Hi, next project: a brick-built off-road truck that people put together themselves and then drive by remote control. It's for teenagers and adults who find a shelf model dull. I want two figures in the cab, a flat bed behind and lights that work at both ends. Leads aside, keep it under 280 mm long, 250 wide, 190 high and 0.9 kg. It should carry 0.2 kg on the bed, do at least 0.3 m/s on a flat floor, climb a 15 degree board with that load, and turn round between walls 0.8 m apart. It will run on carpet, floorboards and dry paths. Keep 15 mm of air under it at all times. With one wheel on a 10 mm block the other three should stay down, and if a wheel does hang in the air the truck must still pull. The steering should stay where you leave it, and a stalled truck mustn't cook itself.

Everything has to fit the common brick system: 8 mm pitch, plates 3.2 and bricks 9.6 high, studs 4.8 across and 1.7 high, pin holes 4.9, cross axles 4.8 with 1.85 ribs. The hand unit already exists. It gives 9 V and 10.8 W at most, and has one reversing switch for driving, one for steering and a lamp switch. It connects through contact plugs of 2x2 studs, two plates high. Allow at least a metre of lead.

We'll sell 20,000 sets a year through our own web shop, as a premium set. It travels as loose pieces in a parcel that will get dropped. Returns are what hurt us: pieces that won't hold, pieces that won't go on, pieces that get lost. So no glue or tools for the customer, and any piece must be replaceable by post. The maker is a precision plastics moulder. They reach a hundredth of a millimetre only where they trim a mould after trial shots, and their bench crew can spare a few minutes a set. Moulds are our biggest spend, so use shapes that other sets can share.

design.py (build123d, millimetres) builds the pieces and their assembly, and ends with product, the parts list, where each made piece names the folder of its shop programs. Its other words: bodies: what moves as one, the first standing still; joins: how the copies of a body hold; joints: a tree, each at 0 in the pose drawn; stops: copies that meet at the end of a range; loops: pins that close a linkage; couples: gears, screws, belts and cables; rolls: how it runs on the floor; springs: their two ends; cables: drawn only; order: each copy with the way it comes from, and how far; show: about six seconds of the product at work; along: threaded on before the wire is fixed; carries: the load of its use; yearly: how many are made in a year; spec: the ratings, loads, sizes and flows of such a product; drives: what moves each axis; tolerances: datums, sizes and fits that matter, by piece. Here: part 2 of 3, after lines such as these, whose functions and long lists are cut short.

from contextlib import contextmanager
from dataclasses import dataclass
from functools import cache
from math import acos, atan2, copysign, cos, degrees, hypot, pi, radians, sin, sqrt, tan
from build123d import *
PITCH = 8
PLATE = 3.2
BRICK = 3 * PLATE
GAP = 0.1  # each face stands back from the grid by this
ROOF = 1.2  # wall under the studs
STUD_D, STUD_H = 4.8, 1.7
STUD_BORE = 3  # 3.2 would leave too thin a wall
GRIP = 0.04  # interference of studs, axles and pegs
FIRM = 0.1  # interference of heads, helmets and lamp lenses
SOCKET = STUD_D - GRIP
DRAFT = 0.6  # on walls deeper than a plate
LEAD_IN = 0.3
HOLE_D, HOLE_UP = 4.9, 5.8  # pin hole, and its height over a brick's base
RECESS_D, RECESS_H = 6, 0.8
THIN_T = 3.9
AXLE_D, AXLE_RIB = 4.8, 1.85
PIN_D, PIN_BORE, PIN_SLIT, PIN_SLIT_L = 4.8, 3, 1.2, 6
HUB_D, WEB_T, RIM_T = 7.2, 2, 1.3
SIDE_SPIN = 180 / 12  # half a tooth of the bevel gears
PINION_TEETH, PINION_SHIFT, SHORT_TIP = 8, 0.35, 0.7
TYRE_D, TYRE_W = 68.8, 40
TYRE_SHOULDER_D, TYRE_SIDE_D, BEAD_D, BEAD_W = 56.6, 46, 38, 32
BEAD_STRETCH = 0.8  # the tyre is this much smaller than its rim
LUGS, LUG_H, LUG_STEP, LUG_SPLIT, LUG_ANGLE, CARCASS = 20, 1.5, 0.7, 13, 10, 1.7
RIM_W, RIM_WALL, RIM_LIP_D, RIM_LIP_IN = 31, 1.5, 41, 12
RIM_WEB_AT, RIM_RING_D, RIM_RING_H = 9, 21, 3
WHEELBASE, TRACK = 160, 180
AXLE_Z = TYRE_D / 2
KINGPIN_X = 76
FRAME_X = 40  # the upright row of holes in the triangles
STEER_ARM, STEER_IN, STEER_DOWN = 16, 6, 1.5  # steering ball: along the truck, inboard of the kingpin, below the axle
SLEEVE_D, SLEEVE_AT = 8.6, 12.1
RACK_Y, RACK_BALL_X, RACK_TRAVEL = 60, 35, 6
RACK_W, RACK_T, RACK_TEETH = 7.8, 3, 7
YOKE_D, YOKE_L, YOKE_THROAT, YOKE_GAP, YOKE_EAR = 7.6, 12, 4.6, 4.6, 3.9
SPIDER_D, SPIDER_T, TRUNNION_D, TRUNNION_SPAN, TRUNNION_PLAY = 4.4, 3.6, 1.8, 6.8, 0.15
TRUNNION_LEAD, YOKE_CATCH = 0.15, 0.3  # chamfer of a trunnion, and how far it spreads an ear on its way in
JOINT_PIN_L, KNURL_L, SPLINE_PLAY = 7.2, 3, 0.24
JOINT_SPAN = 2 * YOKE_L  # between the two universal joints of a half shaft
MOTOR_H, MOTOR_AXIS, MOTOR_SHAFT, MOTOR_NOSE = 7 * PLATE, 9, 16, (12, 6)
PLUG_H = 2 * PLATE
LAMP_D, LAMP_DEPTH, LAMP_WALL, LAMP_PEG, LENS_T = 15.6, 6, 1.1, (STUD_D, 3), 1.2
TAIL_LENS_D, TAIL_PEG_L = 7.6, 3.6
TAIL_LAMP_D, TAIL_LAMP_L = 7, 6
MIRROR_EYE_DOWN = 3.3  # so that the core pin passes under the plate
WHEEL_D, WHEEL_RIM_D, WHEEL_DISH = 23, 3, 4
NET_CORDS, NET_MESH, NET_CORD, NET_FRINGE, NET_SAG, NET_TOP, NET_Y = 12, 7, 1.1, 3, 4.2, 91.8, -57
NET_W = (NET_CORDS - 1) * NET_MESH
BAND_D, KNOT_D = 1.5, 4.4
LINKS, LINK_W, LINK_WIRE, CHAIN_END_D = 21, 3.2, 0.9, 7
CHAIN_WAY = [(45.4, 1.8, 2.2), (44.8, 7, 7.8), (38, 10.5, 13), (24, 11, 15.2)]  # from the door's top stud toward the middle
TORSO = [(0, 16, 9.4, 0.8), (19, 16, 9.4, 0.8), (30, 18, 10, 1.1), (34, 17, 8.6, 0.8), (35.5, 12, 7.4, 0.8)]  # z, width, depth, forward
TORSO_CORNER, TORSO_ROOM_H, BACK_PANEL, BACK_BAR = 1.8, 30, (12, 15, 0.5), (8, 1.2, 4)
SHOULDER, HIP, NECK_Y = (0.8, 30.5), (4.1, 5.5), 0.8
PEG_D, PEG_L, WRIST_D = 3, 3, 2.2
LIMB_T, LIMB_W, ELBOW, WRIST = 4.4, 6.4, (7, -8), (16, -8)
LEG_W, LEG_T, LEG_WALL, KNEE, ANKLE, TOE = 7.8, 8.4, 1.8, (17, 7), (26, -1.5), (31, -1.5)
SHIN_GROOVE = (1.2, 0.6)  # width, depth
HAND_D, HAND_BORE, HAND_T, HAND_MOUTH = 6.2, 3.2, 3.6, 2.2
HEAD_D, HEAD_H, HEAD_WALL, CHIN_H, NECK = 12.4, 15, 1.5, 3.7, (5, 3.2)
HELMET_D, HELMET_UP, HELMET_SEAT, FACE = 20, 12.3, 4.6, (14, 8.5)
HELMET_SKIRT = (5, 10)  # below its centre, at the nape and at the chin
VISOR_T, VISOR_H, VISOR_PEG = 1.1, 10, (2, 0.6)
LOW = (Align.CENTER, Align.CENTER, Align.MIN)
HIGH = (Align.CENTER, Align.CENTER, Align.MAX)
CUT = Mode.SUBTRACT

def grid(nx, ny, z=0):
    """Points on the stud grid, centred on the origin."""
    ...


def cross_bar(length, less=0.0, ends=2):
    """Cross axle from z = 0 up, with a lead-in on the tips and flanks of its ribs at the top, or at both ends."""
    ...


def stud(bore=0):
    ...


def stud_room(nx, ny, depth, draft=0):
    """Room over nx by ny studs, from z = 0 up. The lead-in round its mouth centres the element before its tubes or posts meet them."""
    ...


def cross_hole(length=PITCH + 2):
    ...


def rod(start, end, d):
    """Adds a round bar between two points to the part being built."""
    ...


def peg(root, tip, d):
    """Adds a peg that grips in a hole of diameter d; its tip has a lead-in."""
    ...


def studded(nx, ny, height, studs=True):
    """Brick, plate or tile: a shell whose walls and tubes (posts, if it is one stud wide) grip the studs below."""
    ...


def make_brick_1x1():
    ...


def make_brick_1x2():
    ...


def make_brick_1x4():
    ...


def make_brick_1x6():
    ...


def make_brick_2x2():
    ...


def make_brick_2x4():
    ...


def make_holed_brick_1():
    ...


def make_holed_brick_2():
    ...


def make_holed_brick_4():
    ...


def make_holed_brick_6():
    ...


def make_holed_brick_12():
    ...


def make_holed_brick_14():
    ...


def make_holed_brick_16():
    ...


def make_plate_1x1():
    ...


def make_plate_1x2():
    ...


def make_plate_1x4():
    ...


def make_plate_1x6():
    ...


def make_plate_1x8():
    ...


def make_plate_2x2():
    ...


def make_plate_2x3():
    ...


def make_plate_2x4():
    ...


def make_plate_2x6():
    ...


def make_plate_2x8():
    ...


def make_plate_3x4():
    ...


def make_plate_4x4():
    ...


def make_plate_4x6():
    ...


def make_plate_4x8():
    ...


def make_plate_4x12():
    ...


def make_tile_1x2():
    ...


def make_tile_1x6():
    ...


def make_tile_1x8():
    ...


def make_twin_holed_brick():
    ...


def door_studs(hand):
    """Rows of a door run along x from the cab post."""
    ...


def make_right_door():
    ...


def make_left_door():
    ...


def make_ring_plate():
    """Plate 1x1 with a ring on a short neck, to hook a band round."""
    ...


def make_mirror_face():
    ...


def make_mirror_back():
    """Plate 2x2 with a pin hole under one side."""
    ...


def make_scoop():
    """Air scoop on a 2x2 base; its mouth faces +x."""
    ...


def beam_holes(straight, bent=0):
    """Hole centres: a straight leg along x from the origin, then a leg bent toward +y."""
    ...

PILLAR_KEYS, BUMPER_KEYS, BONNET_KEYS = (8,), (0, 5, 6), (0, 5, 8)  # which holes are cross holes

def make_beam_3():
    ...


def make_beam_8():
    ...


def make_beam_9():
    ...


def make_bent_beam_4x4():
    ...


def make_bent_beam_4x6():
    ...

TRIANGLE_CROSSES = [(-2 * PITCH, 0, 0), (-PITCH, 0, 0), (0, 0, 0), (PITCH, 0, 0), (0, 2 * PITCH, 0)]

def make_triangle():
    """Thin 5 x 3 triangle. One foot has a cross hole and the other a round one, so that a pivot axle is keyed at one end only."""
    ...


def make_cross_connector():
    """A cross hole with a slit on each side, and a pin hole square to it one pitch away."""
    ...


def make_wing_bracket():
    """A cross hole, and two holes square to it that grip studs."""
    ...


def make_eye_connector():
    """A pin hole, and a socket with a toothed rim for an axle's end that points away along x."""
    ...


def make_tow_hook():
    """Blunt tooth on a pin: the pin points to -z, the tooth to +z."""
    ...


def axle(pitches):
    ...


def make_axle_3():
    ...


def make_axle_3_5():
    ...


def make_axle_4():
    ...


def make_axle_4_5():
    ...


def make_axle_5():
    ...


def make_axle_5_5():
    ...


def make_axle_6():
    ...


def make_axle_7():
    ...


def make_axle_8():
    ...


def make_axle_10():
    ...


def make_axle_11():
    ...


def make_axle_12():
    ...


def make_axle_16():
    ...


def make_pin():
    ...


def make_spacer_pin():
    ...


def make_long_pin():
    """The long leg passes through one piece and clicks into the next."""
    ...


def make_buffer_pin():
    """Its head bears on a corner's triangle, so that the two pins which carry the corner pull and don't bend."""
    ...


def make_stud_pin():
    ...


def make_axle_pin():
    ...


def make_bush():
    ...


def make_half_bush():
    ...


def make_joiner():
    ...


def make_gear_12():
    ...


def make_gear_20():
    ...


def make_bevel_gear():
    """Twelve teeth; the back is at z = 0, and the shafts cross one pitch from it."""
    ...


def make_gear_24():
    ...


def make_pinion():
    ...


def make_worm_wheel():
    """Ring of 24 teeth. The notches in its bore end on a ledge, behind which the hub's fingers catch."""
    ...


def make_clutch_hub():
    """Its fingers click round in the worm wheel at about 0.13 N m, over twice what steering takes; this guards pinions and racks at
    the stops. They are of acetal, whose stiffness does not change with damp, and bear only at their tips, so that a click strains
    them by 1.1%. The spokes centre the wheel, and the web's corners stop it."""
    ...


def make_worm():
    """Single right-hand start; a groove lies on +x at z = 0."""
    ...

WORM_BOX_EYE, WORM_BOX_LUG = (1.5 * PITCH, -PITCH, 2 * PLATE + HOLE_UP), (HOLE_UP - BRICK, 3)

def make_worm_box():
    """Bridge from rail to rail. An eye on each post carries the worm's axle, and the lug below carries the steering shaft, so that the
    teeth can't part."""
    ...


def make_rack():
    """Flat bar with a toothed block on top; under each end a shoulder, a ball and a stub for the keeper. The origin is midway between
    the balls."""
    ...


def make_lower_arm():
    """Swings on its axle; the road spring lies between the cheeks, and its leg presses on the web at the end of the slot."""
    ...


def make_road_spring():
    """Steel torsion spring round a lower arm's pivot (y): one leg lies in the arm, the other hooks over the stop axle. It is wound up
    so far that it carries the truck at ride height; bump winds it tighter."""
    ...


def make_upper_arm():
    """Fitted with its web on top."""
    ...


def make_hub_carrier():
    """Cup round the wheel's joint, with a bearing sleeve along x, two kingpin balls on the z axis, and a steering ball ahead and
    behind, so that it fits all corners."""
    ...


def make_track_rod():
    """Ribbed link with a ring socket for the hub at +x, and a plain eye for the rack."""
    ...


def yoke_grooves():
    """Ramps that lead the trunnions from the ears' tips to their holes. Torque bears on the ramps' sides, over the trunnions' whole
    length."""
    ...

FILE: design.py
def make_yoke():
    """Half of a universal joint: two ears on x about the origin, and a hub with a cross hole toward +z."""
    with BuildPart() as piece:
        with BuildSketch(Plane.YZ):
            Circle(YOKE_EAR / 2)
            Polygon((-YOKE_EAR / 2, 0), (YOKE_EAR / 2, 0), (YOKE_EAR / 2, YOKE_THROAT), (YOKE_D, YOKE_THROAT), (YOKE_D, YOKE_L - GAP),
                    (-YOKE_D, YOKE_L - GAP), (-YOKE_D, YOKE_THROAT),
                    (-YOKE_EAR / 2, YOKE_THROAT), align=None)
            Circle((TRUNNION_D + TRUNNION_PLAY) / 2, mode=CUT)
        extrude(amount=YOKE_D, both=True)
        Cylinder(YOKE_D / 2, 4 * YOKE_L, rotation=(0, 0, 90), mode=Mode.INTERSECT)
        with BuildSketch(Plane.XZ):
            Polygon((-YOKE_GAP / 2 - GAP, -YOKE_EAR), (YOKE_GAP / 2 + GAP, -YOKE_EAR), (YOKE_GAP / 2 - GAP, YOKE_THROAT),
                    (GAP - YOKE_GAP / 2, YOKE_THROAT), align=None)
        extrude(amount=YOKE_D, both=True, mode=CUT)
        add(yoke_grooves(), mode=CUT)
        with Locations((0, 0, PITCH)):
            add(cross_hole(), mode=CUT)
    return piece.part


def make_spider():
    """Two trunnions on y snap into one yoke; the pin through x joins the other."""
    with BuildPart() as piece:
        Cylinder(SPIDER_D / 2, SPIDER_T, rotation=(0, 0, 45))
        Cylinder(TRUNNION_D / 2, TRUNNION_SPAN, rotation=(90, 0, 0))
        tips = piece.edges().filter_by(GeomType.CIRCLE).filter_by(lambda e: e.arc_center.length > TRUNNION_SPAN / 2 - GAP)
        chamfer(tips, TRUNNION_LEAD)
        Cylinder((TRUNNION_D - GRIP) / 2, PITCH, rotation=(0, 90, 0), mode=CUT)
    return piece.part


def make_spline():
    """Middle of a half shaft: tight in one yoke, while its thinner end (+z) slides in the other."""
    with BuildPart() as piece:
        add(axle(2))
        split(bisect_by=Plane.XY, keep=Keep.BOTTOM)
        add(cross_bar(PITCH - 1, SPLINE_PLAY, 1))
    return piece.part


def make_joint_pin():
    """Steel; a knurl on its middle stands 0.05 proud, passes the yoke's ear and bites into the spider."""
    with BuildPart() as piece:
        Cylinder(TRUNNION_D / 2, JOINT_PIN_L)
        chamfer(piece.edges().filter_by(GeomType.CIRCLE), LEAD_IN)
    return piece.part


# ================================================================ wheels
def crown(less, half=TYRE_W / 2):
    """Three points on the tread's arc, sunk by less."""
    rise = (TYRE_D - TYRE_SHOULDER_D) / 2
    r = (TYRE_W**2 / 4 + rise**2) / (2 * rise)
    edge = TYRE_D / 2 - r + sqrt((r - less) ** 2 - half**2)
    return (edge, -half), (TYRE_D / 2 - less, 0), (edge, half)


def make_tyre():
    """Hollow balloon tyre about z. Bars run from the middle to each shoulder in turn, and step down on the way."""
    half, bead, step = TYRE_W / 2, BEAD_W / 2, 360 / LUGS
    bore = (BEAD_D - BEAD_STRETCH) / 2
    blocks = [Rot(0, 0, turn) * lug(side * LUG_SPLIT, side * end, sunk)
              for side, turn in ((-1, 0), (1, step - LUG_ANGLE)) for end, sunk in ((0, 0), (half - 0.5, LUG_STEP))]
    with BuildPart() as sector:
        with BuildSketch(Plane.XZ):
            with BuildLine():
                outer, inner = crown(LUG_H), crown(LUG_H + CARCASS, half - CARCASS)
                ThreePointArc(*outer)
                ThreePointArc(*inner)
                for side, k in ((-1, 0), (1, 2)):
                    ledge, back = side * (RIM_LIP_IN + CARCASS), BEAD_D / 2 + CARCASS
                    Polyline(outer[k], (TYRE_SIDE_D / 2, side * half), (bore, side * bead), (bore, ledge), (back, ledge),
                             (back, side * (bead - 0.7)), (TYRE_SIDE_D / 2 + 0.7, side * (half - CARCASS)), inner[k])
            make_face()
        revolve(axis=Axis.Z, revolution_arc=step)
        add(blocks)
    first, *others = [Rot(0, 0, (k + 0.25) * step) * sector.part.solid() for k in range(LUGS)]
    with BuildPart() as piece:
        add(first.fuse(*others, glue=True))
    return piece.part


def lug(start, end, sunk):
    with BuildPart() as block:
        with BuildSketch(Plane.XZ):
            with BuildLine():
                top, foot = crown(sunk), crown(LUG_H + CARCASS / 2)
                ThreePointArc(*top)
                ThreePointArc(*foot)
                Line(top[0], foot[0])
                Line(top[2], foot[2])
            make_face()
            with Locations((0, (start + end) / 2)):
                Rectangle(2 * TYRE_D, abs(end - start), mode=Mode.INTERSECT)
        revolve(axis=Axis.Z, revolution_arc=LUG_ANGLE)
    return block.part


RIM_HUB_AT = SLEEVE_AT + PITCH - (TRACK / 2 - KINGPIN_X)


def make_rim():
    """Open barrel about z with a web near its outer (+z) end; two ribs keep the tyre's beads apart."""
    r, half, bore = BEAD_D / 2, RIM_W / 2, BEAD_D / 2 - RIM_WALL
    web, hub, ring = RIM_WEB_AT, HUB_D / 2 + LEAD_IN, RIM_RING_D / 2
    with BuildPart() as piece:
        with BuildSketch(Plane.XZ):
            rib = [(r, RIM_LIP_IN + CARCASS), (RIM_LIP_D / 2, RIM_LIP_IN + CARCASS), (RIM_LIP_D / 2, RIM_LIP_IN), (r, RIM_LIP_IN - 1)]
            Polygon((0, RIM_HUB_AT), (hub - GAP, RIM_HUB_AT), (hub, web), (bore - LEAD_IN, web), (bore + LEAD_IN, -half), (r, -half),
                    *((x, -z) for x, z in rib), *rib[::-1], (r, half),
                    (bore, half), (bore - 2, web + WEB_T), (ring + GAP, web + WEB_T), (ring, web + WEB_T + RIM_RING_H),
                    (ring - 1, web + WEB_T + RIM_RING_H), (ring - 1 - GAP, web + WEB_T),
                    (hub, web + WEB_T), (hub - GAP, RIM_HUB_AT + PITCH - 1), (0, RIM_HUB_AT + PITCH - 1), align=None)
        revolve(axis=Axis.Z)
        with Locations((0, 0, web)):
            add(cross_hole(), mode=CUT)
    return piece.part


# ================================================================ lamps and cab fittings
def make_reflector():
    """Dish that opens toward +z, on a hollow peg, with a seat for the lens."""
    r, (peg_d, peg_l) = LAMP_D / 2, LAMP_PEG
    seat, neck = r - 1, peg_d / 2 + GRIP / 2
    with BuildPart() as piece:
        with BuildSketch(Plane.XZ):
            with BuildLine():
                ThreePointArc((r, LAMP_DEPTH - LENS_T - 0.4), (r * 0.75, LAMP_DEPTH * 0.3), (r * 0.4, 0))
                Polyline((r * 0.4, 0), (neck, 0), (neck, LEAD_IN - peg_l), (neck - LEAD_IN / 2, -peg_l), (neck - LAMP_WALL, -peg_l),
                         (neck - LAMP_WALL, LAMP_WALL), (r * 0.35, LAMP_WALL))
                ThreePointArc((r * 0.35, LAMP_WALL), (r * 0.65, LAMP_DEPTH * 0.3 + 0.9), (seat - 0.4, LAMP_DEPTH - LENS_T))
                Polyline((seat - 0.4, LAMP_DEPTH - LENS_T), (seat, LAMP_DEPTH - LENS_T), (seat, LAMP_DEPTH), (r, LAMP_DEPTH),
                         (r, LAMP_DEPTH - LENS_T - 0.4))
            make_face()
        revolve(axis=Axis.Z)
    return piece.part


def make_lamp_lens():
    with BuildPart() as piece:
        Cylinder(LAMP_D / 2 - 1 + FIRM / 2, LENS_T, align=LOW)
        chamfer(piece.edges().filter_by(GeomType.CIRCLE), 2 * GAP)
    return piece.part


def make_tail_lens():
    """Round cap whose hollow peg (toward -z) grips in a pin hole."""
    with BuildPart() as piece:
        Cylinder(TAIL_LENS_D / 2, PLATE - LEAD_IN, align=LOW)
        fillet(piece.edges().sort_by(Axis.Z)[-1], 1)
        Cylinder((HOLE_D + GRIP) / 2, TAIL_PEG_L, align=HIGH)
        chamfer(piece.edges().sort_by(Axis.Z)[0], LEAD_IN)
        with Locations((0, 0, 1)):
            Cylinder(PIN_BORE / 2 - 2 * GAP, PITCH, align=HIGH, mode=CUT)
    return piece.part


def make_steering_wheel():
    """Three spokes; the rim lies on z = 0 and the hub below it."""
    r = (WHEEL_D - WHEEL_RIM_D) / 2
    with BuildPart() as piece:
        Torus(r, WHEEL_RIM_D / 2)
        with BuildSketch():
            with PolarLocations(r / 2, 3, 60):
                Rectangle(r, WHEEL_RIM_D - 0.6)
        extrude(amount=WEB_T / 2 - GAP, both=True)
        with BuildSketch():
            Circle(HUB_D / 2)
        extrude(amount=WEB_T / 2 + LEAD_IN)
        Cone(HUB_D / 2 - 2 * GAP, HUB_D / 2, WHEEL_DISH + 2, align=HIGH)
        add(cross_hole(2 * PITCH), mode=CUT)
    return piece.part


# ================================================================ figures, facing +y
TORSO_FRONT = TORSO[0][2] / 2 + TORSO[0][3]
TORSO_SIDE = TORSO[2][1] / 2


def torso_rooms():
    """Two square sockets that run up to the shoulders."""
    with BuildPart() as rooms:
        with GridLocations(PITCH, 0, 2, 1):
            add(stud_room(1, 1, TORSO_ROOM_H, DRAFT))
    return rooms.part


def make_torso():
    """Sits on two studs; pegs at the shoulders, holes for the neck and the legs."""
    with BuildPart() as piece:
        for z, width, depth, forward in TORSO:
            with BuildSketch(Plane.XY.offset(z)):
                with Locations((0, forward)):
                    RectangleRounded(width, depth, TORSO_CORNER)
        loft(ruled=True)
        for side in (-1, 1):
            peg((side * PITCH, *SHOULDER), (side * (TORSO_SIDE + PEG_L), *SHOULDER), PEG_D)
        add(torso_rooms(), mode=CUT)
        with Locations((0, NECK_Y, TORSO[-1][0])):
            Cylinder(NECK[0] / 2, 2 * PEG_L + 2, mode=CUT)
        with Locations([Pos(side * HIP[0], TORSO_FRONT, HIP[1]) * Rot(90, 0, 0) for side in (-1, 1)]):
            Cylinder(PEG_D / 2, 2 * PEG_L + 2, mode=CUT)
        with BuildSketch(Plane.XZ.offset(TORSO[0][2] - TORSO_FRONT)):
            with Locations((0, BACK_PANEL[1] / 2 + 2)):
                Rectangle(*BACK_PANEL[:2])
            with Locations((0, 1.5 * PITCH)):
                Circle(STUD_D / 2 + GAP, mode=CUT)
                Circle(STUD_BORE / 2)
            with Locations((0, BACK_BAR[2])):
                Rectangle(*BACK_BAR[:2], mode=CUT)
        extrude(amount=-BACK_PANEL[2], mode=CUT)
    return piece.part


def jointed(points, width):
    """Side view of a limb through its joints."""
    with BuildSketch() as outline:
        for a, b in zip(points, points[1:]):
            SlotCenterPoint(((a[0] + b[0]) / 2, (a[1] + b[1]) / 2), b, width)
    return outline.sketch


def make_figure_arm():
    """Bent arm in the xy plane, with the shoulder's hole at the origin and the wrist toward +x."""
    with BuildPart() as piece:
        extrude(jointed([(0, 0), ELBOW, WRIST], LIMB_W), LIMB_T / 2, both=True)
        fillet(piece.edges().filter_by(Plane.XY).filter_by(lambda e: abs(e.center().Z) > 1), LIMB_T / 3)
        with Locations((WRIST[0], WRIST[1])):
            Box(LIMB_W, 2 * LIMB_W, 2 * LIMB_T, align=(Align.MIN, Align.CENTER, Align.CENTER), mode=CUT)
            Cylinder(WRIST_D / 2, 2 * PEG_L + 1, rotation=(0, 90, 0), mode=CUT)
        Cylinder(PEG_D / 2, LIMB_T, mode=CUT)
    return piece.part


def make_figure_hand():
    """Open ring ahead of a peg that points to -x."""
    with BuildPart() as piece:
        with BuildSketch():
            with Locations((HAND_D / 2, 0)):
                Circle(HAND_D / 2)
                Circle(HAND_BORE / 2, mode=CUT)
                Rectangle(HAND_D, HAND_MOUTH, align=(Align.MIN, Align.CENTER), mode=CUT)
        extrude(amount=HAND_T / 2, both=True)
        peg((1, 0, 0), (-PEG_L, 0, 0), WRIST_D)
    return piece.part


LEG_JOINTS = [(LEG_T / 2, 0.5), KNEE, ANKLE, TOE]


def leg_room():
    """What is cored out of a leg from below."""
    start, end = LEG_T / 2, TOE[0] + 1
    with BuildPart() as room:
        with BuildSketch(Plane.XZ.offset(PITCH)):
            with Locations(((start + end) / 2, 0)):
                Rectangle(end - start, LEG_W - 2 * LEG_WALL + 0.6)
        extrude(amount=-3 * PITCH, taper=DRAFT)
        with BuildSketch():
            Polygon((0, -2 * PITCH), (end + 1, -2 * PITCH), (end + 1, TOE[1] + 1.5), *((x, y + 2) for x, y in LEG_JOINTS[-2::-1]), (0, 2),
                    align=None)
        extrude(amount=LEG_W, both=True, mode=Mode.INTERSECT)
    return room.part


def shin_groove():
    """Slice above the middle of the leg, from the knee to the toe; it sinks into the shin."""
    width, depth = SHIN_GROOVE
    with BuildPart() as groove:
        with BuildSketch():
            Polygon(*LEG_JOINTS[1:], (TOE[0], 2 * PITCH), (KNEE[0], 2 * PITCH), align=None)
            add(jointed(LEG_JOINTS, LEG_T - 2 * depth), mode=CUT)
        extrude(amount=width / 2, both=True)
    return groove.part


def make_figure_leg():
    """Seated leg in the xy plane, hollow from below, with a peg at the hip that points to -x."""
    with BuildPart() as piece:
        extrude(jointed(LEG_JOINTS, LEG_T), LEG_W / 2, both=True, taper=2 * DRAFT)
        add(leg_room(), mode=CUT)
        add(shin_groove(), mode=CUT)
        peg((1.5, 0, 0), (-PEG_L, 0, 0), PEG_D)
    return piece.part


def make_figure_head():
    """The neck ends at z = 0, with its peg below; hollow from the crown."""
    r, (neck_d, neck_h) = HEAD_D / 2, NECK
    with BuildPart() as piece:
        with BuildSketch(Plane.XZ):
            with BuildLine():
                neck, bore, top, chin = (neck_d + FIRM) / 2, neck_d / 2 - HEAD_WALL, neck_h + HEAD_H, neck_h + CHIN_H
                Polyline((neck, neck_h), (neck, LEAD_IN - PEG_L), (neck - LEAD_IN / 2, -PEG_L), (bore, -PEG_L),
                         (bore + GAP, neck_h + HEAD_WALL),
                         (r - HEAD_WALL - LEAD_IN, neck_h + 2 * HEAD_WALL + 0.5), (r - HEAD_WALL, top), (r - LEAD_IN, top),
                         (r, top - LEAD_IN), (r, chin))
                RadiusArc((r, chin), (neck, neck_h), CHIN_H + GAP)
            make_face()
        revolve(axis=Axis.Z)
        with Locations((0, r - GAP, neck_h + HEAD_H * 0.45)):
            Sphere(0.9)  # nose
    return piece.part


def face_opening():
    with BuildPart() as opening:
        with BuildSketch(Plane.XZ.offset(-HELMET_D / 2 - 1)):
            with Locations((0, -1.5)):
                RectangleRounded(*FACE, 2)
        extrude(amount=HELMET_D / 2 - 1, taper=2 * DRAFT)
    return opening.part


def make_helmet():
    """Centred on its ball; it grips the crown of the head, and has a peg at each temple for the visor."""
    r, crown_z, (nape, chin) = HELMET_D / 2, NECK[1] + HEAD_H - HELMET_UP, HELMET_SKIRT
    grip, seat = (HEAD_D - FIRM) / 2, crown_z - HELMET_SEAT
    with BuildPart() as piece:
        with BuildSketch(Plane.XZ):
            with BuildLine():
                RadiusArc((r, 0), (0, r), -r)
                Polyline((0, r), (0, crown_z), (grip - LEAD_IN, crown_z), (grip, crown_z - LEAD_IN), (grip, seat + 1.5), (grip + 0.6, seat),
                         (grip + 1, -chin), (r - 1.2, -chin), (r, 0))
            make_face()
        revolve(axis=Axis.Z)
        split(bisect_by=Plane((0, 0, -(nape + chin) / 2), z_dir=(0, chin - nape, HELMET_D)))
        rod((-r - VISOR_PEG[1] - GAP, 0, 0), (1 - r, 0, 0), VISOR_PEG[0])
        rod((r + VISOR_PEG[1] + GAP, 0, 0), (r - 1, 0, 0), VISOR_PEG[0])
        add(face_opening(), mode=CUT)
    return piece.part


def make_visor():
    r = HELMET_D / 2 + GAP
    with BuildPart() as piece:
        with BuildSketch(Plane.XZ):
            top, bottom = VISOR_H * 0.35, -VISOR_H * 0.65
            Polygon((r + 2 * GAP, bottom), (r + 2 * GAP + VISOR_T, bottom), (r + VISOR_T, top), (r, top), align=None)
        revolve(axis=Axis.Z)
        with BuildSketch(Plane.YZ):
            Polygon((-3, top), (-3, -2.5), (2, bottom), (2 * r, bottom), (2 * r, top), align=None)
            Circle((VISOR_PEG[0] - GRIP) / 2, mode=CUT)
        extrude(amount=2 * r, both=True, mode=Mode.INTERSECT)
    return piece.part


# ================================================================ bought units
def make_motor_case():
    """Geared 9 V motor on a 4x4 base; the shaft leaves toward +x."""
    size = 4 * PITCH - 2 * GAP
    with BuildPart() as piece:
        add(studded(4, 4, PLATE, studs=False))
        with Locations((0, 0, PLATE)):
            Box(size, size, MOTOR_H - PLATE, align=LOW)
        with Locations(grid(4, 4, MOTOR_H)):
            add(stud())
        with Locations(Pos(size / 2, 0, MOTOR_AXIS) * Rot(0, 90, 0)):
            Cylinder(MOTOR_NOSE[0] / 2, 2 * RECESS_H, mode=CUT)
            Cylinder(HOLE_D / 2, 2 * MOTOR_NOSE[1], mode=CUT)
            with Locations((0, 0, -MOTOR_NOSE[1])):
                Cylinder(MOTOR_NOSE[0] / 2 + GAP, WEB_T + 2 * GAP, mode=CUT)
    return piece.part


def make_motor_shaft():
    """Output gear and cross axle; z = 0 is the case's face."""
    with BuildPart() as piece:
        add(cross_bar(MOTOR_SHAFT - GAP, ends=1))
        Cylinder(AXLE_D / 2, MOTOR_NOSE[1], align=HIGH)
        with Locations((0, 0, -MOTOR_NOSE[1] - GAP)):
            Cylinder(MOTOR_NOSE[0] / 2, WEB_T)
    return piece.part


def make_plug():
    """2x2 contact plug; its lead leaves toward +x."""
    with BuildPart() as piece:
        add(studded(2, 2, PLATE, studs=False))
        with Locations((0, 0, PLATE)):
            Box(2 * PITCH - 2 * GAP, 2 * PITCH - 2 * GAP, PLUG_H - PLATE, align=LOW)
        with Locations(grid(2, 2, PLUG_H)):
            add(stud())
    return piece.part


def make_lamp_bar():
    """Lighting brick, fed through its contact sockets, with a bulb behind a hole for every two studs; the holes face +y."""
    n = 8
    with BuildPart() as piece:
        add(studded(n, 1, PLATE, studs=False))
        with Locations((0, 0, PLATE)):
            Box(n * PITCH - 2 * GAP, PITCH - 2 * GAP, BRICK - PLATE, align=LOW)
        with Locations(grid(n, 1, BRICK)):
            add(stud())
        with Locations([Pos(2 * x, PITCH / 2, HOLE_UP) * Rot(90, 0, 0) for x, _, _ in grid(n // 2, 1)]):
            Cylinder(LAMP_PEG[0] / 2, 2 * LAMP_PEG[1] + 2, mode=CUT)
    return piece.part


def make_tail_lamp():
    """Lamp on a lead: its nose (toward -z) grips in a pin hole, and the lead leaves its back."""
    with BuildPart() as piece:
        Cylinder(TAIL_LAMP_D / 2, TAIL_LAMP_L, align=LOW)
        chamfer(piece.edges().sort_by(Axis.Z)[-1], 1)
        peg((0, 0, 0), (0, 0, -TAIL_PEG_L), HOLE_D)
    return piece.part


def net_height(x):
    return NET_TOP - NET_SAG * (2 * x / NET_W) ** 2


def make_net():
    """Knotted net, arched over the plugs; its crown is at z = 0."""
    half, cords = NET_W / 2 + NET_FRINGE, [(k - (NET_CORDS - 1) / 2) * NET_MESH for k in range(NET_CORDS)]
    arch = [(x, net_height(x) - NET_TOP) for x in (-half, *(x + NET_MESH / 2 for x in cords[:-1]), half)]
    with BuildPart() as piece:
        for y in cords:
            with BuildSketch(Plane.XZ.offset(y - NET_CORD / 2)):
                Polygon(*arch, *((x, z - NET_CORD) for x, z in arch[::-1]), align=None)
        extrude(amount=NET_CORD)
        with BuildSketch(Plane.XZ):
            with Locations([(x, net_height(x) - NET_TOP - NET_CORD / 2) for x in cords]):
                Rectangle(NET_CORD, NET_CORD * 0.7)
        extrude(amount=half, both=True)
    return piece.part


def band(hand, points):
    """Band as it lies: hitched to a corner of the net at the origin, and led through the points round a post."""
    with BuildPart() as piece:
        with BuildLine() as path:
            FilletPolyline(*((hand * x, y, z) for x, y, z in points), radius=BAND_D)
        with BuildSketch(Plane(path.line @ 0, z_dir=path.line % 0)):
            Circle(BAND_D / 2)
        sweep(path=path.line)
        Sphere(KNOT_D / 2)
        with Locations(Rot(0, hand * degrees(atan2(4 * NET_SAG, NET_W)), 0)):  # the net's two cords pass through the knot
            Box(2 * NET_FRINGE + 1, NET_CORD, NET_CORD * 0.6, mode=CUT)
            Box(NET_CORD, 2 * NET_FRINGE + 1, NET_CORD * 0.6, mode=CUT)
    return piece.part


# From the knot: over the corner of the bed and under the ring plate's neck; down the door and round its half bush.
REAR_BAND = [(0, 0.9, 0), (26.4, -10.1, -1.6), (26.4, -10.1, -12.6), (26.4, -14.9, -12.6), (26.4, -12, -1.6), (-0.4, -0.9, 0)]
FRONT_BAND = [(0.8, -0.5, 0), (8.2, 11.8, -1.5), (6.7, 14.4, -22.3), (6.7, 16.8, -24.7), (6.7, 20.2, -24.7), (6.7, 22.6, -22.3),
              (6.7, 22.6, -19), (7.2, 13.6, -1.5), (-0.8, 0.5, 0)]


def make_left_rear_band():
    return band(-1, REAR_BAND)


def make_right_rear_band():
    return band(1, REAR_BAND)


def make_left_front_band():
    return band(-1, FRONT_BAND)


def make_right_front_band():
    return band(1, FRONT_BAND)


def make_chain():
    """Lap belt: a chain with a cap at each end that grips a door's stud; the studs lie on the x axis."""
    with BuildLine() as line:
        Spline(*CHAIN_WAY, *((-x, y, z) for x, y, z in CHAIN_WAY[::-1]))
    way = line.edge()
    pitch = way.length / LINKS
    with BuildPart() as link:
        with BuildSketch():
            SlotOverall(pitch + 2 * LINK_WIRE - 4 * GAP, LINK_W)
            offset(amount=-LINK_WIRE, mode=CUT)
        extrude(amount=LINK_WIRE / 2, both=True)
    with BuildPart() as piece:
        for k in range(LINKS):
            a, b = way @ (k / LINKS), way @ ((k + 1) / LINKS)
            with Locations(Location(Plane((a + b) / 2, x_dir=b - a, z_dir=(b - a).cross(Vector(0, 1, 0)))) * Rot(90 * (k % 2), 0, 0)):
                add(link.part)
        for side in (-1, 1):
            with Locations(Plane((side * (FRAME_X + PLATE), 0, 0), z_dir=(side, 0, 0))):
                Cylinder(CHAIN_END_D / 2, PLATE, align=LOW)
                Cylinder(STUD_D / 2, PLATE + STUD_H, align=LOW)
                Cylinder(SOCKET / 2, PLATE - ROOF, align=LOW, mode=CUT)
    return piece.part


# ================================================================ catalogue
@dataclass
class Element:
    """A shape, with the places (in its own frame) where others hold on to it."""

    make: callable
    material: str = "ABS"
    studs: tuple = ()
    sockets: tuple = ()
    holes: tuple = ()
    snaps: tuple = ()
    rubs: tuple = ()  # where a friction pin is tight in a hole
    crosses: tuple = ()
    shank: tuple = None  # the cross-shaped length along z
    bought: dict = None


POM, NYLON, STAINLESS, SPRING_STEEL = "acetal (POM)", "PA6", "stainless steel 304", "stainless spring steel 301"
ORIGIN = [(0, 0, 0)]


def on_studs(make, nx, ny, height, studs=True, holes=0, **more):
    return Element(make, studs=grid(nx, ny, height) * studs, sockets=grid(nx, ny) + grid(nx - 1, ny - 1), holes=grid(holes, 1, HOLE_UP),
                   **more)


def as_beam(make, straight, bent=0, keyed=()):
    holes = beam_holes(straight, bent)
    return Element(make, holes=[h for k, h in enumerate(holes) if k not in keyed], crosses=[holes[k] for k in keyed])


def as_axle(make, pitches):
    return Element(make, POM, shank=(-pitches * PITCH / 2, pitches * PITCH / 2))


def as_pin(make, *snaps, **more):
    return Element(make, POM, snaps=[(0, 0, z) for z in snaps], **more)


MOTOR = "geared DC motor 9 V, 360 rpm, 0.06 N m and 0.36 A at stall, with suppressor capacitor and PTC thermistor"
BAND = {"bought": "silicone band, 1.5 mm round section", "material": "silicone", "grams": 0.2}
ELEMENTS = {
    "axle 3": as_axle(make_axle_3, 3),
    "axle 3.5": as_axle(make_axle_3_5, 3.5),
    "axle 4": as_axle(make_axle_4, 4),
    "axle 4.5": as_axle(make_axle_4_5, 4.5),
    "axle 5": as_axle(make_axle_5, 5),
    "axle 5.5": as_axle(make_axle_5_5, 5.5),
    "axle 6": as_axle(make_axle_6, 6),
    "axle 7": as_axle(make_axle_7, 7),
    "axle 8": as_axle(make_axle_8, 8),
    "axle 10": as_axle(make_axle_10, 10),
    "axle 11": as_axle(make_axle_11, 11),
    "axle 12": as_axle(make_axle_12, 12),
    "axle 16": as_axle(make_axle_16, 16),
    "brick 1x1": on_studs(make_brick_1x1, 1, 1, BRICK),
    "brick 1x2": on_studs(make_brick_1x2, 2, 1, BRICK),
    "brick 1x4": on_studs(make_brick_1x4, 4, 1, BRICK),
    "brick 1x6": on_studs(make_brick_1x6, 6, 1, BRICK),
    "brick 2x2": on_studs(make_brick_2x2, 2, 2, BRICK),
    "brick 2x4": on_studs(make_brick_2x4, 4, 2, BRICK),
    "holed brick 1": on_studs(make_holed_brick_1, 1, 1, BRICK, holes=1),
    "holed brick 2": on_studs(make_holed_brick_2, 2, 1, BRICK, holes=1),
    "holed brick 4": on_studs(make_holed_brick_4, 4, 1, BRICK, holes=3),
    "holed brick 6": on_studs(make_holed_brick_6, 6, 1, BRICK, holes=5),
    "holed brick 12": on_studs(make_holed_brick_12, 12, 1, BRICK, holes=11),
    "holed brick 14": on_studs(make_holed_brick_14, 14, 1, BRICK, holes=13),
    "holed brick 16": on_studs(make_holed_brick_16, 16, 1, BRICK, holes=15),
    "plate 1x1": on_studs(make_plate_1x1, 1, 1, PLATE),
    "plate 1x2": on_studs(make_plate_1x2, 2, 1, PLATE),
    "plate 1x4": on_studs(make_plate_1x4, 4, 1, PLATE),
    "plate 1x6": on_studs(make_plate_1x6, 6, 1, PLATE),
    "plate 1x8": on_studs(make_plate_1x8, 8, 1, PLATE),
    "plate 2x2": on_studs(make_plate_2x2, 2, 2, PLATE),
    "plate 2x3": on_studs(make_plate_2x3, 3, 2, PLATE),
    "plate 2x4": on_studs(make_plate_2x4, 4, 2, PLATE),
    "plate 2x6": on_studs(make_plate_2x6, 6, 2, PLATE),
    "plate 2x8": on_studs(make_plate_2x8, 8, 2, PLATE),
    "plate 3x4": on_studs(make_plate_3x4, 4, 3, PLATE),
    "plate 4x4": on_studs(make_plate_4x4, 4, 4, PLATE),
    "plate 4x6": on_studs(make_plate_4x6, 6, 4, PLATE),
    "plate 4x8": on_studs(make_plate_4x8, 8, 4, PLATE),
    "plate 4x12": on_studs(make_plate_4x12, 12, 4, PLATE),
    "tile 1x2": on_studs(make_tile_1x2, 2, 1, PLATE, studs=False),
    "tile 1x6": on_studs(make_tile_1x6, 6, 1, PLATE, studs=False),
    "tile 1x8": on_studs(make_tile_1x8, 8, 1, PLATE, studs=False),
    "twin holed brick": on_studs(make_twin_holed_brick, 2, 1, BRICK, holes=2),
    "door left": Element(make_left_door, studs=[(0, 0, PLATE)], sockets=door_studs(-1)),
    "door right": Element(make_right_door, studs=[(0, 0, PLATE)], sockets=door_studs(1)),
    "ring plate": on_studs(make_ring_plate, 1, 1, PLATE),
    "mirror back": Element(make_mirror_back, studs=grid(2, 2, PLATE), holes=[(PITCH / 2, 0, -MIRROR_EYE_DOWN)]),
    "mirror face": on_studs(make_mirror_face, 2, 2, PLATE, studs=False),
    "scoop": Element(make_scoop, sockets=grid(2, 2)),
    "beam 3": as_beam(make_beam_3, 3),
    "beam 8": as_beam(make_beam_8, 8),
    "beam 9": as_beam(make_beam_9, 9, 0, PILLAR_KEYS),
    "bent beam 4x4": as_beam(make_bent_beam_4x4, 4, 4, BUMPER_KEYS),
    "bent beam 4x6": as_beam(make_bent_beam_4x6, 6, 4, BONNET_KEYS),
    "triangle": Element(make_triangle, crosses=TRIANGLE_CROSSES),
    "cross connector": Element(make_cross_connector, crosses=ORIGIN, holes=[(PITCH, 0, 0)]),
    "wing bracket": Element(make_wing_bracket, crosses=ORIGIN, sockets=[(i * PITCH, side * PITCH / 2,
                                                                         0) for i in (1, 2) for side in (-1, 1)]),
    "eye connector": Element(make_eye_connector, holes=ORIGIN, crosses=[(PITCH, 0, 0)]),
    "tow hook": as_pin(make_tow_hook),
    "pin": as_pin(make_pin, -4, 4, rubs=[(0, 0, -4), (0, 0, 4)]),
    "spacer pin": as_pin(make_spacer_pin, -6, 6),
    "long pin": as_pin(make_long_pin, -6, 6, 14, rubs=[(0, 0, 6)]),  # the middle piece only clicks past the lips
    "buffer pin": as_pin(make_buffer_pin, 4),
    "stud pin": as_pin(make_stud_pin, 4, studs=ORIGIN),
    "axle pin": as_pin(make_axle_pin, 4, shank=(-PITCH, 0)),
    "bush": Element(make_bush, crosses=ORIGIN),
    "half bush": Element(make_half_bush, crosses=ORIGIN),
    "joiner": Element(make_joiner, crosses=[(0, 0, -4), (0, 0, 4)]),
    "gear 12": Element(make_gear_12, NYLON, crosses=ORIGIN),
    "gear 20": Element(make_gear_20, POM, crosses=ORIGIN),
    "gear 24": Element(make_gear_24, POM, crosses=ORIGIN),
    "bevel gear": Element(make_bevel_gear, NYLON, crosses=[(0, 0, 2)]),
    "pinion": Element(make_pinion, NYLON, crosses=ORIGIN),
    "worm": Element(make_worm, POM, crosses=ORIGIN),
    "worm wheel": Element(make_worm_wheel, NYLON),
    "clutch hub": Element(make_clutch_hub, POM, crosses=ORIGIN),
    "worm box": Element(make_worm_box, studs=[(s * WORM_BOX_EYE[0], 0, 5 * PLATE) for s in (-1, 1)], sockets=grid(8, 1)[::7]),
    "rack": Element(make_rack, POM),
    "lower arm": Element(make_lower_arm, POM),
    "upper arm": Element(make_upper_arm, POM),
    "road spring": Element(make_road_spring, SPRING_STEEL),
    "hub carrier": Element(make_hub_carrier, NYLON),
    "track rod": Element(make_track_rod, POM),
    "joint yoke": Element(make_yoke, NYLON, crosses=[(0, 0, PITCH)]),
    "joint spider": Element(make_spider, POM),

    "spline": Element(make_spline, POM, shank=(-PITCH, 0)),
    "joint pin": Element(make_joint_pin, STAINLESS),
    "rim": Element(make_rim, crosses=[(0, 0, RIM_WEB_AT)]),
    "tyre": Element(make_tyre, "rubber NR"),
    "reflector": Element(make_reflector),
    "lamp lens": Element(make_lamp_lens, "PC"),
    "tail lens": Element(make_tail_lens, "PC"),
    "steering wheel": Element(make_steering_wheel, crosses=[(0, 0, -2)]),
    "figure torso": Element(make_torso, sockets=grid(2, 1)),
    "figure arm": Element(make_figure_arm),
    "figure hand": Element(make_figure_hand),
    "figure leg": Element(make_figure_leg),
    "figure head": Element(make_figure_head),
    "helmet": Element(make_helmet),
    "visor": Element(make_visor, "PC"),
    "motor case": on_studs(make_motor_case, 4, 4, MOTOR_H, bought={"bought": MOTOR, "material": "ABS", "grams": 39}),
    "motor shaft": Element(make_motor_shaft, shank=(0, MOTOR_SHAFT), bought={"bought": MOTOR, "material": POM, "grams": 3}),
    "plug": on_studs(make_plug, 2, 2, PLUG_H, bought={"bought": "two-pole 2x2 contact plug of a 9 V twin lead, 2 A", "material": "ABS",
                                                      "grams": 2}),
    "lamp bar": on_studs(make_lamp_bar, 8, 1, BRICK, bought={"bought": "lighting brick 1x8, four bulbs, 9 V 0.7 W", "material": "ABS",
                                                             "grams": 5}),
    "tail lamp": Element(make_tail_lamp, bought={"bought": "plug-in lamp 9 V 0.2 W, one of a pair whose leads end in one contact plug",
                                                 "material": "ABS", "grams": 0.5}),
    "contact plate 1x2": on_studs(make_plate_1x2, 2, 1, PLATE, bought={"bought": "two-pole contact plate 1x2, 9 V 2 A", "material": "ABS",
                                                                       "grams": 0.5}),
    "contact plate 2x4": on_studs(make_plate_2x4, 4, 2, PLATE, bought={"bought": "two-pole contact plate 2x4, 9 V 2 A", "material": "ABS",
                                                                       "grams": 1.8}),
    "net": Element(make_net, bought={"bought": "knotted polyester net, 7 mm mesh", "material": "fabric", "grams": 1}),
    "left rear band": Element(make_left_rear_band, bought=BAND),
    "right rear band": Element(make_right_rear_band, bought=BAND),
    "left front band": Element(make_left_front_band, bought=BAND),
    "right front band": Element(make_right_front_band, bought=BAND),
    "chain": Element(make_chain, sockets=[(side * (FRAME_X + PLATE), 0, 0) for side in (-1, 1)],
                     bought={"bought": "plastic link chain, 21 links, with stud ends", "material": POM, "grams": 0.9}),
}
FINISHES = {"White": "white plastic", "Black": "black plastic", "Grey": "#b9bfc4 plastic", "Dark grey": "#6c7486 plastic",
            "Blue": "#0a7fe0 plastic", "Yellow": "#f2cd1e plastic",
            "Red": "#e0201c plastic", "Pearl grey": "#b4b8be plastic", "Silver": "chrome", "Steel": "stainless steel", "Clear": "clear"}

# ================================================================ where everything goes
X, Y, Z = Vector(1, 0, 0), Vector(0, 1, 0), Vector(0, 0, 1)
SIDES = {"left": -1, "right": 1}
ENDS = {"front": 1, "rear": -1}
HALF_BASE = WHEELBASE / 2
END_Y = 13 * PITCH  # nose and tail of the chassis
END_ROW, BULKHEAD_Y = END_Y - PITCH / 2, RACK_Y - PITCH
LOW_RAIL_X, RAIL_X, POST_X, BED_X = 20, 28, 36, 60
SHAFT_X, MOTOR_X = PITCH, 2 * PITCH
GEAR_Z, MOTOR_Z = AXLE_Z + 2 * PITCH, AXLE_Z + 4 * PITCH
DRIVE_MOTOR_Y, STEER_MOTOR_Y = -40, 40
SPUR_Y = {-1: -44, 1: -36}  # staggered, so that the large gears pass each other
MIDDLE_Y = DRIVE_MOTOR_Y + 1.5 * PITCH  # cross member that bears all five lengthwise shafts
THRUST_Y = 1.5 * PITCH - HALF_BASE  # cross member ahead of the rear bevel gears
WORM_Y = STEER_MOTOR_Y + 2 * PITCH + MOTOR_SHAFT + PITCH / 2
TAIL_Y = -END_Y - PITCH / 2
TAIL_LAMP_X = 6 * PITCH
HANGER_Y = HALF_BASE + 2 * PITCH  # pins that carry the triangles' outer connectors
FIGURE_X, FIGURE_Y = 2 * PITCH, -PITCH / 2
STRUT_X, STRUT_FOOT_Y = 44, 4 * PITCH
MIRROR_TILT, COLUMN_TILT, COLUMN_X, COLUMN_Y = 22, 55, -12, 52
TETHER = [((17, -86, 86.4), (0.5, -1, 0), 0), ((29, -107, 87.4), (0.55, -1, 0), 0), ((47, -127, 80), (1, -0.9, -0.5), -5),
          ((78, -148, 60), (1, -0.6, -0.6), -12)]  # point, way, sag of the first lead
ROOF_LEAD = [((0, -14, 155), (0, -1, -1)), ((0, -25, 128), (0, 0, -1)), ((-1, -16, 99), (-0.1, 0.5, -1))]
TAIL_RATIO, SPUR_RATIO, WORM_RATIO = 20 / 12, 24 / 12, 24
LOCK = degrees(2 * RACK_TRAVEL / PINION_TEETH)  # of the steering shaft
TRAVEL = 260  # takes any piece clear of the truck
DRIVER_REACH = 12  # the driver's arms are raised by this


def level(plates):
    """Height of the stud layer so many plates above the lower rails' base."""
    return AXLE_Z - HOLE_UP + plates * PLATE


def circles_meet(a, ra, b, rb):
    """The point ra from a and rb from b, on the left of the line from a to b; all in a plane x = 0."""
    d = (b - a).length
    way, along = (b - a) / d, (ra**2 - rb**2 + d**2) / (2 * d)
    return a + way * along + X.cross(way) * sqrt(ra**2 - along**2)


# The screen pillar, the bonnet beam and the chassis make a triangle.
SCREEN_TOP = Vector(0, 4 * PITCH, level(35) + HOLE_UP)
NOSE = Vector(0, END_Y + 1.5 * PITCH, level(9) + HOLE_UP)
BONNET_CHORD = Vector(beam_holes(6, 4)[-1])
SCREEN_FOOT = circles_meet(NOSE, BONNET_CHORD.length, SCREEN_TOP, 8 * PITCH)
BONNET_WAY = (NOSE - SCREEN_FOOT).normalized().rotate(Axis.X, degrees(atan2(BONNET_CHORD.Y, BONNET_CHORD.X)))
BONNET_UP = X.cross(BONNET_WAY)
BONNET_ELBOW = SCREEN_FOOT + BONNET_WAY * 5 * PITCH
SCREEN_WAY = (SCREEN_TOP - SCREEN_FOOT).normalized()


@dataclass
class Copy:
    name: str
    piece: str
    shape: str
    place: Location
    body: str


COPIES, PIECES, JOINS, ORDER = [], {}, [], []
JOINTS, LOOPS, COUPLES, STOPS, SPRINGS, WHEELS, CABLES = [], [], [], [], [], [], []
benches = [ORDER]


def at(point, axis=Z, toward=None, spin=0):
    """A place: the piece's z along axis and its x toward toward, then turned about the axis."""
    toward = toward or (Y if abs(axis.X) > 0.5 else X)
    return Location(Plane(tuple(point), x_dir=toward, z_dir=axis)) * Rot(0, 0, spin)


def put(colour, shape, place, way=Z, body="chassis", **step):
    """Adds a copy, and the step that brings it in from the direction way."""
    piece, element = f"{colour} {shape}", ELEMENTS[shape]
    made = {"folder": shape.replace(" ", "_").replace(".", "_"), "material": element.material}
    PIECES.setdefault(piece, {**(element.bought or made), "finish": FINISHES[colour]})
    name = f"{piece}-{sum(c.piece == piece for c in COPIES) + 1}"
    COPIES.append(Copy(name, piece, shape, place, body))
    if way is None:
        benches[-1][-1]["put"].append(name)
    else:
        benches[-1].append({"put": [name], **(step or coming(way))})
    return name


def coming(way):
    return {"from": tuple(way), "travel": TRAVEL}


@contextmanager
def aside(group, way, **step):
    """What is put inside is built on the bench, and fitted as one."""
    benches.append([])
    yield
    steps = benches.pop()
    benches[-1] += [{"group": group, "steps": steps}, {"put": ["@" + group], **(step or coming(way))}]


def across(colour, shape, x, y, plates, way=Z):
    return put(colour, shape, at((x, y, level(plates))), way)


def along(colour, shape, x, y, plates, way=Z):
    return put(colour, shape, at((x, y, level(plates)), Z, Y), way)


def hinge(name, on, point, axis, **more):
    JOINTS.append({"name": name, "type": "hinge", "on": on, "moves": name, "at": tuple(point), "axis": tuple(axis), **more})


def slide(name, on, point, axis, **more):
    JOINTS.append({"name": name, "type": "slide", "on": on, "moves": name, "at": tuple(point), "axis": tuple(axis), **more})


def ball(name, on, point):
    JOINTS.append({"name": name, "type": "ball", "on": on, "moves": name, "at": tuple(point), "axis": tuple(Z)})


def mesh(follows, drive, ratio, *between):
    COUPLES.append({"follows": follows, "drive": drive, "ratio": ratio, "between": between})


def meshing_spin(spin, teeth, mate_teeth, dx, dz):
    """Spin of a gear on a lengthwise shaft that lies (dx, dz) from its mate, so that a gap meets a tooth."""
    line = degrees(atan2(-dz, dx))
    return line + 180 + 180 / teeth - (spin - line) * mate_teeth / teeth


TAIL_SPIN = {s: meshing_spin(SIDE_SPIN, 12, 24, s * (MOTOR_X - SHAFT_X), GEAR_Z - AXLE_Z) for s in (-1, 1)}
MOTOR_SPIN = {s: meshing_spin(TAIL_SPIN[s], 12, 20, 0, MOTOR_Z - GEAR_Z) for s in (-1, 1)}
named = {}  # copies that later steps refer to


def motor(body, x, y, way, spin):
    case = put("Grey", "motor case", at((x, y, MOTOR_Z - MOTOR_AXIS), Z, way))
    shaft = put("Grey", "motor shaft", at((x, y, MOTOR_Z), Y, X, spin) * Rot(180 * (way.Y < 0), 0, 0) * Pos(0, 0, 2 * PITCH), None, body)
    hinge(body, "chassis", (x, y + way.Y * (2 * PITCH - 3), MOTOR_Z), Y)
    return [case, shaft]


def on_side_shaft(s, y):
    return at((s * SHAFT_X, y, AXLE_Z), Y, X, SIDE_SPIN)


def driving_bevel(side, e):
    """It lies ahead of its axle, so that both axles turn the same way, and its back bears on a cross member."""
    return put("Grey", "bevel gear", on_side_shaft(SIDES[side], e * HALF_BASE + PITCH) * Rot(180, 0, 0), Y * e, f"{side} side shaft")


def build_side_shafts():
    """One shaft a side drives both its wheels from a motor of its own, so that the sides run at different speeds in a turn. Gears and
    cross members are threaded on from the middle outward, each up to its neighbour."""
    across("Black", "holed brick 6", 0, MIDDLE_Y, 0)
    for side, s in reversed(SIDES.items()):
        body = f"{side} side shaft"
        put("Black", "axle 16", on_side_shaft(s, -6 * PITCH), -Y, body)
        put("Black", "joiner", on_side_shaft(s, 2 * PITCH), Y, body)
        put("Black", "axle 12", on_side_shaft(s, 8 * PITCH), Y, body)
        named[side, 24] = put("Grey", "gear 24", on_side_shaft(s, SPUR_Y[s]), -Y, body)
        hinge(body, "chassis", (s * SHAFT_X, -BULKHEAD_Y, AXLE_Z), Y)
    for e in ENDS.values():
        across("Black", "holed brick 6", 0, e * BULKHEAD_Y, 0, Y * e)
        across("Black", "plate 2x6", 0, e * (RACK_Y - PITCH / 2), -1, -Z)
    across("Black", "holed brick 4", 0, THRUST_Y, 0, -Y)
    across("Black", "plate 1x6", 0, THRUST_Y, -1, -Z)


def build_axle_boxes():
    """Each driven bevel gear is held against its rail while the axle is pushed in; two cross members then close the box."""
    for end, e in ENDS.items():
        for side, s in SIDES.items():
            inner, on_axle = f"{side} {end} inner shaft", lambda x, axis=X * s: at((s * x, e * HALF_BASE, AXLE_Z), axis)
            along("Black", "holed brick 6", s * LOW_RAIL_X, e * HALF_BASE, 0)
            if e < 0:
                driver = driving_bevel(side, e)
            bevel = put("Grey", "bevel gear", on_axle(SHAFT_X + PITCH, X * -s), body=inner, path=[[0, -6, 0], [0, 0, TRAVEL]])
            put("Black", "axle 4.5", on_axle(KINGPIN_X - JOINT_SPAN - YOKE_THROAT - 2.25 * PITCH), X * s, inner)
            put("Grey", "bush", on_axle(RAIL_X), X * s, inner)
            if e > 0:
                driver = driving_bevel(side, e)
            hinge(inner, "chassis", (s * LOW_RAIL_X, e * HALF_BASE, AXLE_Z), X)
            if (side, end) == ("right", "rear"):
                mesh(f"{side} side shaft", inner, -s, driver, bevel)
            else:
                mesh(inner, f"{side} side shaft", -s, bevel, driver)
        across("Black", "holed brick 4", 0, e * (END_ROW - PITCH), 0, Y * e)
        across("Black", "plate 1x6", 0, e * (END_ROW - PITCH), -1, -Z)
        named[e, AXLE_Z] = across("Black", "holed brick 4", 0, e * END_ROW, 0, Y * e)
        for side, s in SIDES.items():
            put("Grey", "bush", on_side_shaft(s, -e * TAIL_Y), Y * e, f"{side} side shaft")


def build_upper_frame():
    for end, e in ENDS.items():
        across("Black", "tile 1x6", 0, e * RACK_Y, 3)
        for plates in (3, 4):
            across("Black", "plate 2x8", 0, e * HANGER_Y, plates)
            for y in (RACK_Y - PITCH, RACK_Y + PITCH):
                across("Black", "plate 1x8", 0, e * y, plates)
        named[end, "rack"] = put("Black", "rack", at((0, e * RACK_Y, AXLE_Z - STEER_DOWN)), Z, f"{end} rack")
        slide(f"{end} rack", "chassis", (0, e * RACK_Y, level(4) + RACK_T / 2), X, range=[-RACK_TRAVEL, RACK_TRAVEL])
    for plates in (3, 4):
        across("Black", "plate 1x8", 0, MIDDLE_Y, plates)
    for s in SIDES.values():
        rails = {"rear": along("Black", "holed brick 14", s * RAIL_X, -6 * PITCH, 5),
                 "front": along("Black", "holed brick 12", s * RAIL_X, 7 * PITCH, 5)}
        along("Black", "plate 1x8", s * RAIL_X, PITCH, 4, -Z)
        STOPS.extend({"joint": f"{end} rack", "at": s * RACK_TRAVEL, "between": [named[end, "rack"], rail]} for end, rail in rails.items())


def build_upper_shafts():
    """The steering shaft and both tail shafts are threaded through their cross members on the bench, and pressed on as one."""
    body, on_shaft = "steering shaft", lambda y: at((0, y, GEAR_Z), Y)
    on_tail_shaft = lambda s, y: at((s * MOTOR_X, y, GEAR_Z), Y, X, TAIL_SPIN[s])
    with aside("upper shafts", Z):
        across("Black", "holed brick 6", 0, MIDDLE_Y, 5)
        put("Black", "axle 11", on_shaft(-2.5 * PITCH), -Y, body)
        put("Black", "joiner", on_shaft(3 * PITCH), Y, body)
        put("Black", "axle 10", on_shaft(8 * PITCH), Y, body)
        for side, s in SIDES.items():
            put("Black", "axle 12", on_tail_shaft(s, -9 * PITCH), -Y, f"{side} tail shaft")
            small = put("Grey", "gear 12", on_tail_shaft(s, SPUR_Y[s]), -Y, f"{side} tail shaft")
            hinge(f"{side} tail shaft", "chassis", (s * MOTOR_X, -END_ROW, GEAR_Z), Y)
            mesh(f"{side} tail shaft", f"{side} side shaft", -SPUR_RATIO, small, named[side, 24])
        for end, e in ENDS.items():
            across("Black", "holed brick 6", 0, e * BULKHEAD_Y, 5, Y * e)
            pinion = put("Grey", "pinion", on_shaft(e * RACK_Y), Y * e, body)
            mesh(f"{end} rack", body, -radians(PINION_TEETH / 2), named[end, "rack"], pinion)
        hub = put("Grey", "clutch hub", on_shaft(WORM_Y), Y, body)
        named["worm wheel"] = put("White", "worm wheel", on_shaft(WORM_Y), Y, body)
        across("Black", "worm box", 0, WORM_Y + PITCH, 8, Y)
        for side, s in SIDES.items():
            put("Grey", "half bush", on_tail_shaft(s, THIN_T / 2 - HANGER_Y), -Y, f"{side} tail shaft")
        for e in ENDS.values():
            named[e, GEAR_Z] = across("Black", "holed brick 6", 0, e * END_ROW, 5, Y * e)
    JOINS.append([hub, named["worm wheel"], "snap"])
    hinge(body, "chassis", (0, BULKHEAD_Y, GEAR_Z), Y, range=[-LOCK, LOCK])
    for side, s in SIDES.items():
        named[side, 20] = put("Grey", "gear 20", on_tail_shaft(s, TAIL_Y), -Y, f"{side} tail shaft")
        put("Grey", "bush", on_tail_shaft(s, TAIL_Y - PITCH), -Y, f"{side} tail shaft")


def build_deck():
    """Plates that tie the upper rails together and carry motors, seat and nose."""
    across("Black", "plate 1x8", 0, MIDDLE_Y, 8)
    across("Black", "plate 1x8", 0, -BULKHEAD_Y, 8)
    for y in (PITCH, STEER_MOTOR_Y, END_Y):
        across("Black", "plate 4x8", 0, y, 8)
    for plates in (8, 9):
        across("Black", "plate 1x8", 0, -END_ROW, plates)
        across("Black", "plate 2x8", 0, -2 * PITCH, plates)
        for s in SIDES.values():
            along("Black", "plate 1x4", s * RAIL_X, -HALF_BASE, plates)
    for s in SIDES.values():
        along("Black", "brick 1x4", s * RAIL_X, -HALF_BASE, 10)
        along("Black", "plate 1x4", s * RAIL_X, PITCH, 9)
        along("Black", "holed brick 4", s * RAIL_X, PITCH, 10)
        across("Black", "brick 2x2", s * 3 * PITCH, -2 * PITCH, 10)


def build_drive_motors():
    coupling = DRIVE_MOTOR_Y - 2 * PITCH - MOTOR_SHAFT
    on_shaft = lambda s, y: at((s * MOTOR_X, y, MOTOR_Z), Y, X, MOTOR_SPIN[s])
    for side, s in SIDES.items():
        named[side, "motor"] = motor(f"{side} motor", s * MOTOR_X, DRIVE_MOTOR_Y, -Y, MOTOR_SPIN[s])
        put("Grey", "joiner", on_shaft(s, coupling), -Y, f"{side} motor")
    named["tail beam"] = across("White", "holed brick 16", 0, -END_ROW, 10)
    for side, s in SIDES.items():
        put("Black", "axle 5", on_shaft(s, coupling - 2.5 * PITCH), -Y, f"{side} motor")
        small = put("Grey", "gear 12", on_shaft(s, TAIL_Y), -Y, f"{side} motor")
        mesh(f"{side} motor", f"{side} tail shaft", -TAIL_RATIO, small, named[side, 20])


def build_steering_drive():
    on_motor = lambda y: at((-MOTOR_X, y, MOTOR_Z), Y, X, SIDE_SPIN)
    with aside("steering motor and gear", Z):
        named["steering motor"] = motor("steering motor", -MOTOR_X, STEER_MOTOR_Y, Y, SIDE_SPIN)
        put("Black", "bush", on_motor(WORM_Y - 2 * PITCH), Y, "steering motor")
        driver = put("Grey", "gear 12", on_motor(WORM_Y - PITCH), Y, "steering motor")
    on_shaft = lambda x: at((x, WORM_Y, MOTOR_Z), X, -Z)
    worm = put("Grey", "worm", on_shaft(0), Z, "worm shaft")
    put("Black", "axle 6", on_shaft(-PITCH / 2), X, "worm shaft")
    put("Grey", "half bush", on_shaft(-MOTOR_X - PITCH / 4), -X, "worm shaft")
    driven = put("Grey", "gear 12", on_shaft(-MOTOR_X - PITCH), -X, "worm shaft")
    put("Grey", "half bush", on_shaft(MOTOR_X + PITCH / 4), X, "worm shaft")
    hinge("worm shaft", "chassis", (1.5 * PITCH, WORM_Y, MOTOR_Z), X)
    mesh("worm shaft", "steering motor", -1, driven, driver)
    mesh("steering shaft", "worm shaft", -1 / WORM_RATIO, named["worm wheel"], worm)


def build_hangers(side, s):
    """Pins and beams on which the corners hang; at the front the bumper arm takes the beam's place."""
    out = X * s
    put("Black", "long pin", at((s * (RAIL_X - 2), -HANGER_Y, AXLE_Z), out), out)
    put("Black", "spacer pin", at((s * (RAIL_X - 2), PITCH - HANGER_Y, AXLE_Z), out), out)
    put("Dark grey", "beam 3", at((s * (POST_X - 4), -END_Y, AXLE_Z), out, Y), out)
    put("Black", "axle pin", at((s * 3 * PITCH, HANGER_Y - PITCH, AXLE_Z), -out), out)
    put("White", "bent beam 4x4", at((s * RAIL_X, HANGER_Y - PITCH, AXLE_Z), X, Y), out)
    put("Black", "long pin", at((s * (POST_X - 2), HANGER_Y, AXLE_Z), -out), out)
    for e in ENDS.values():
        put("Black", "spacer pin", at((s * (POST_X - 2), e * (HALF_BASE - 2 * PITCH), GEAR_Z), out), out)
        put("Black", "buffer pin", at((s * (POST_X - 4), e * (HALF_BASE + PITCH), GEAR_Z), -out), out)
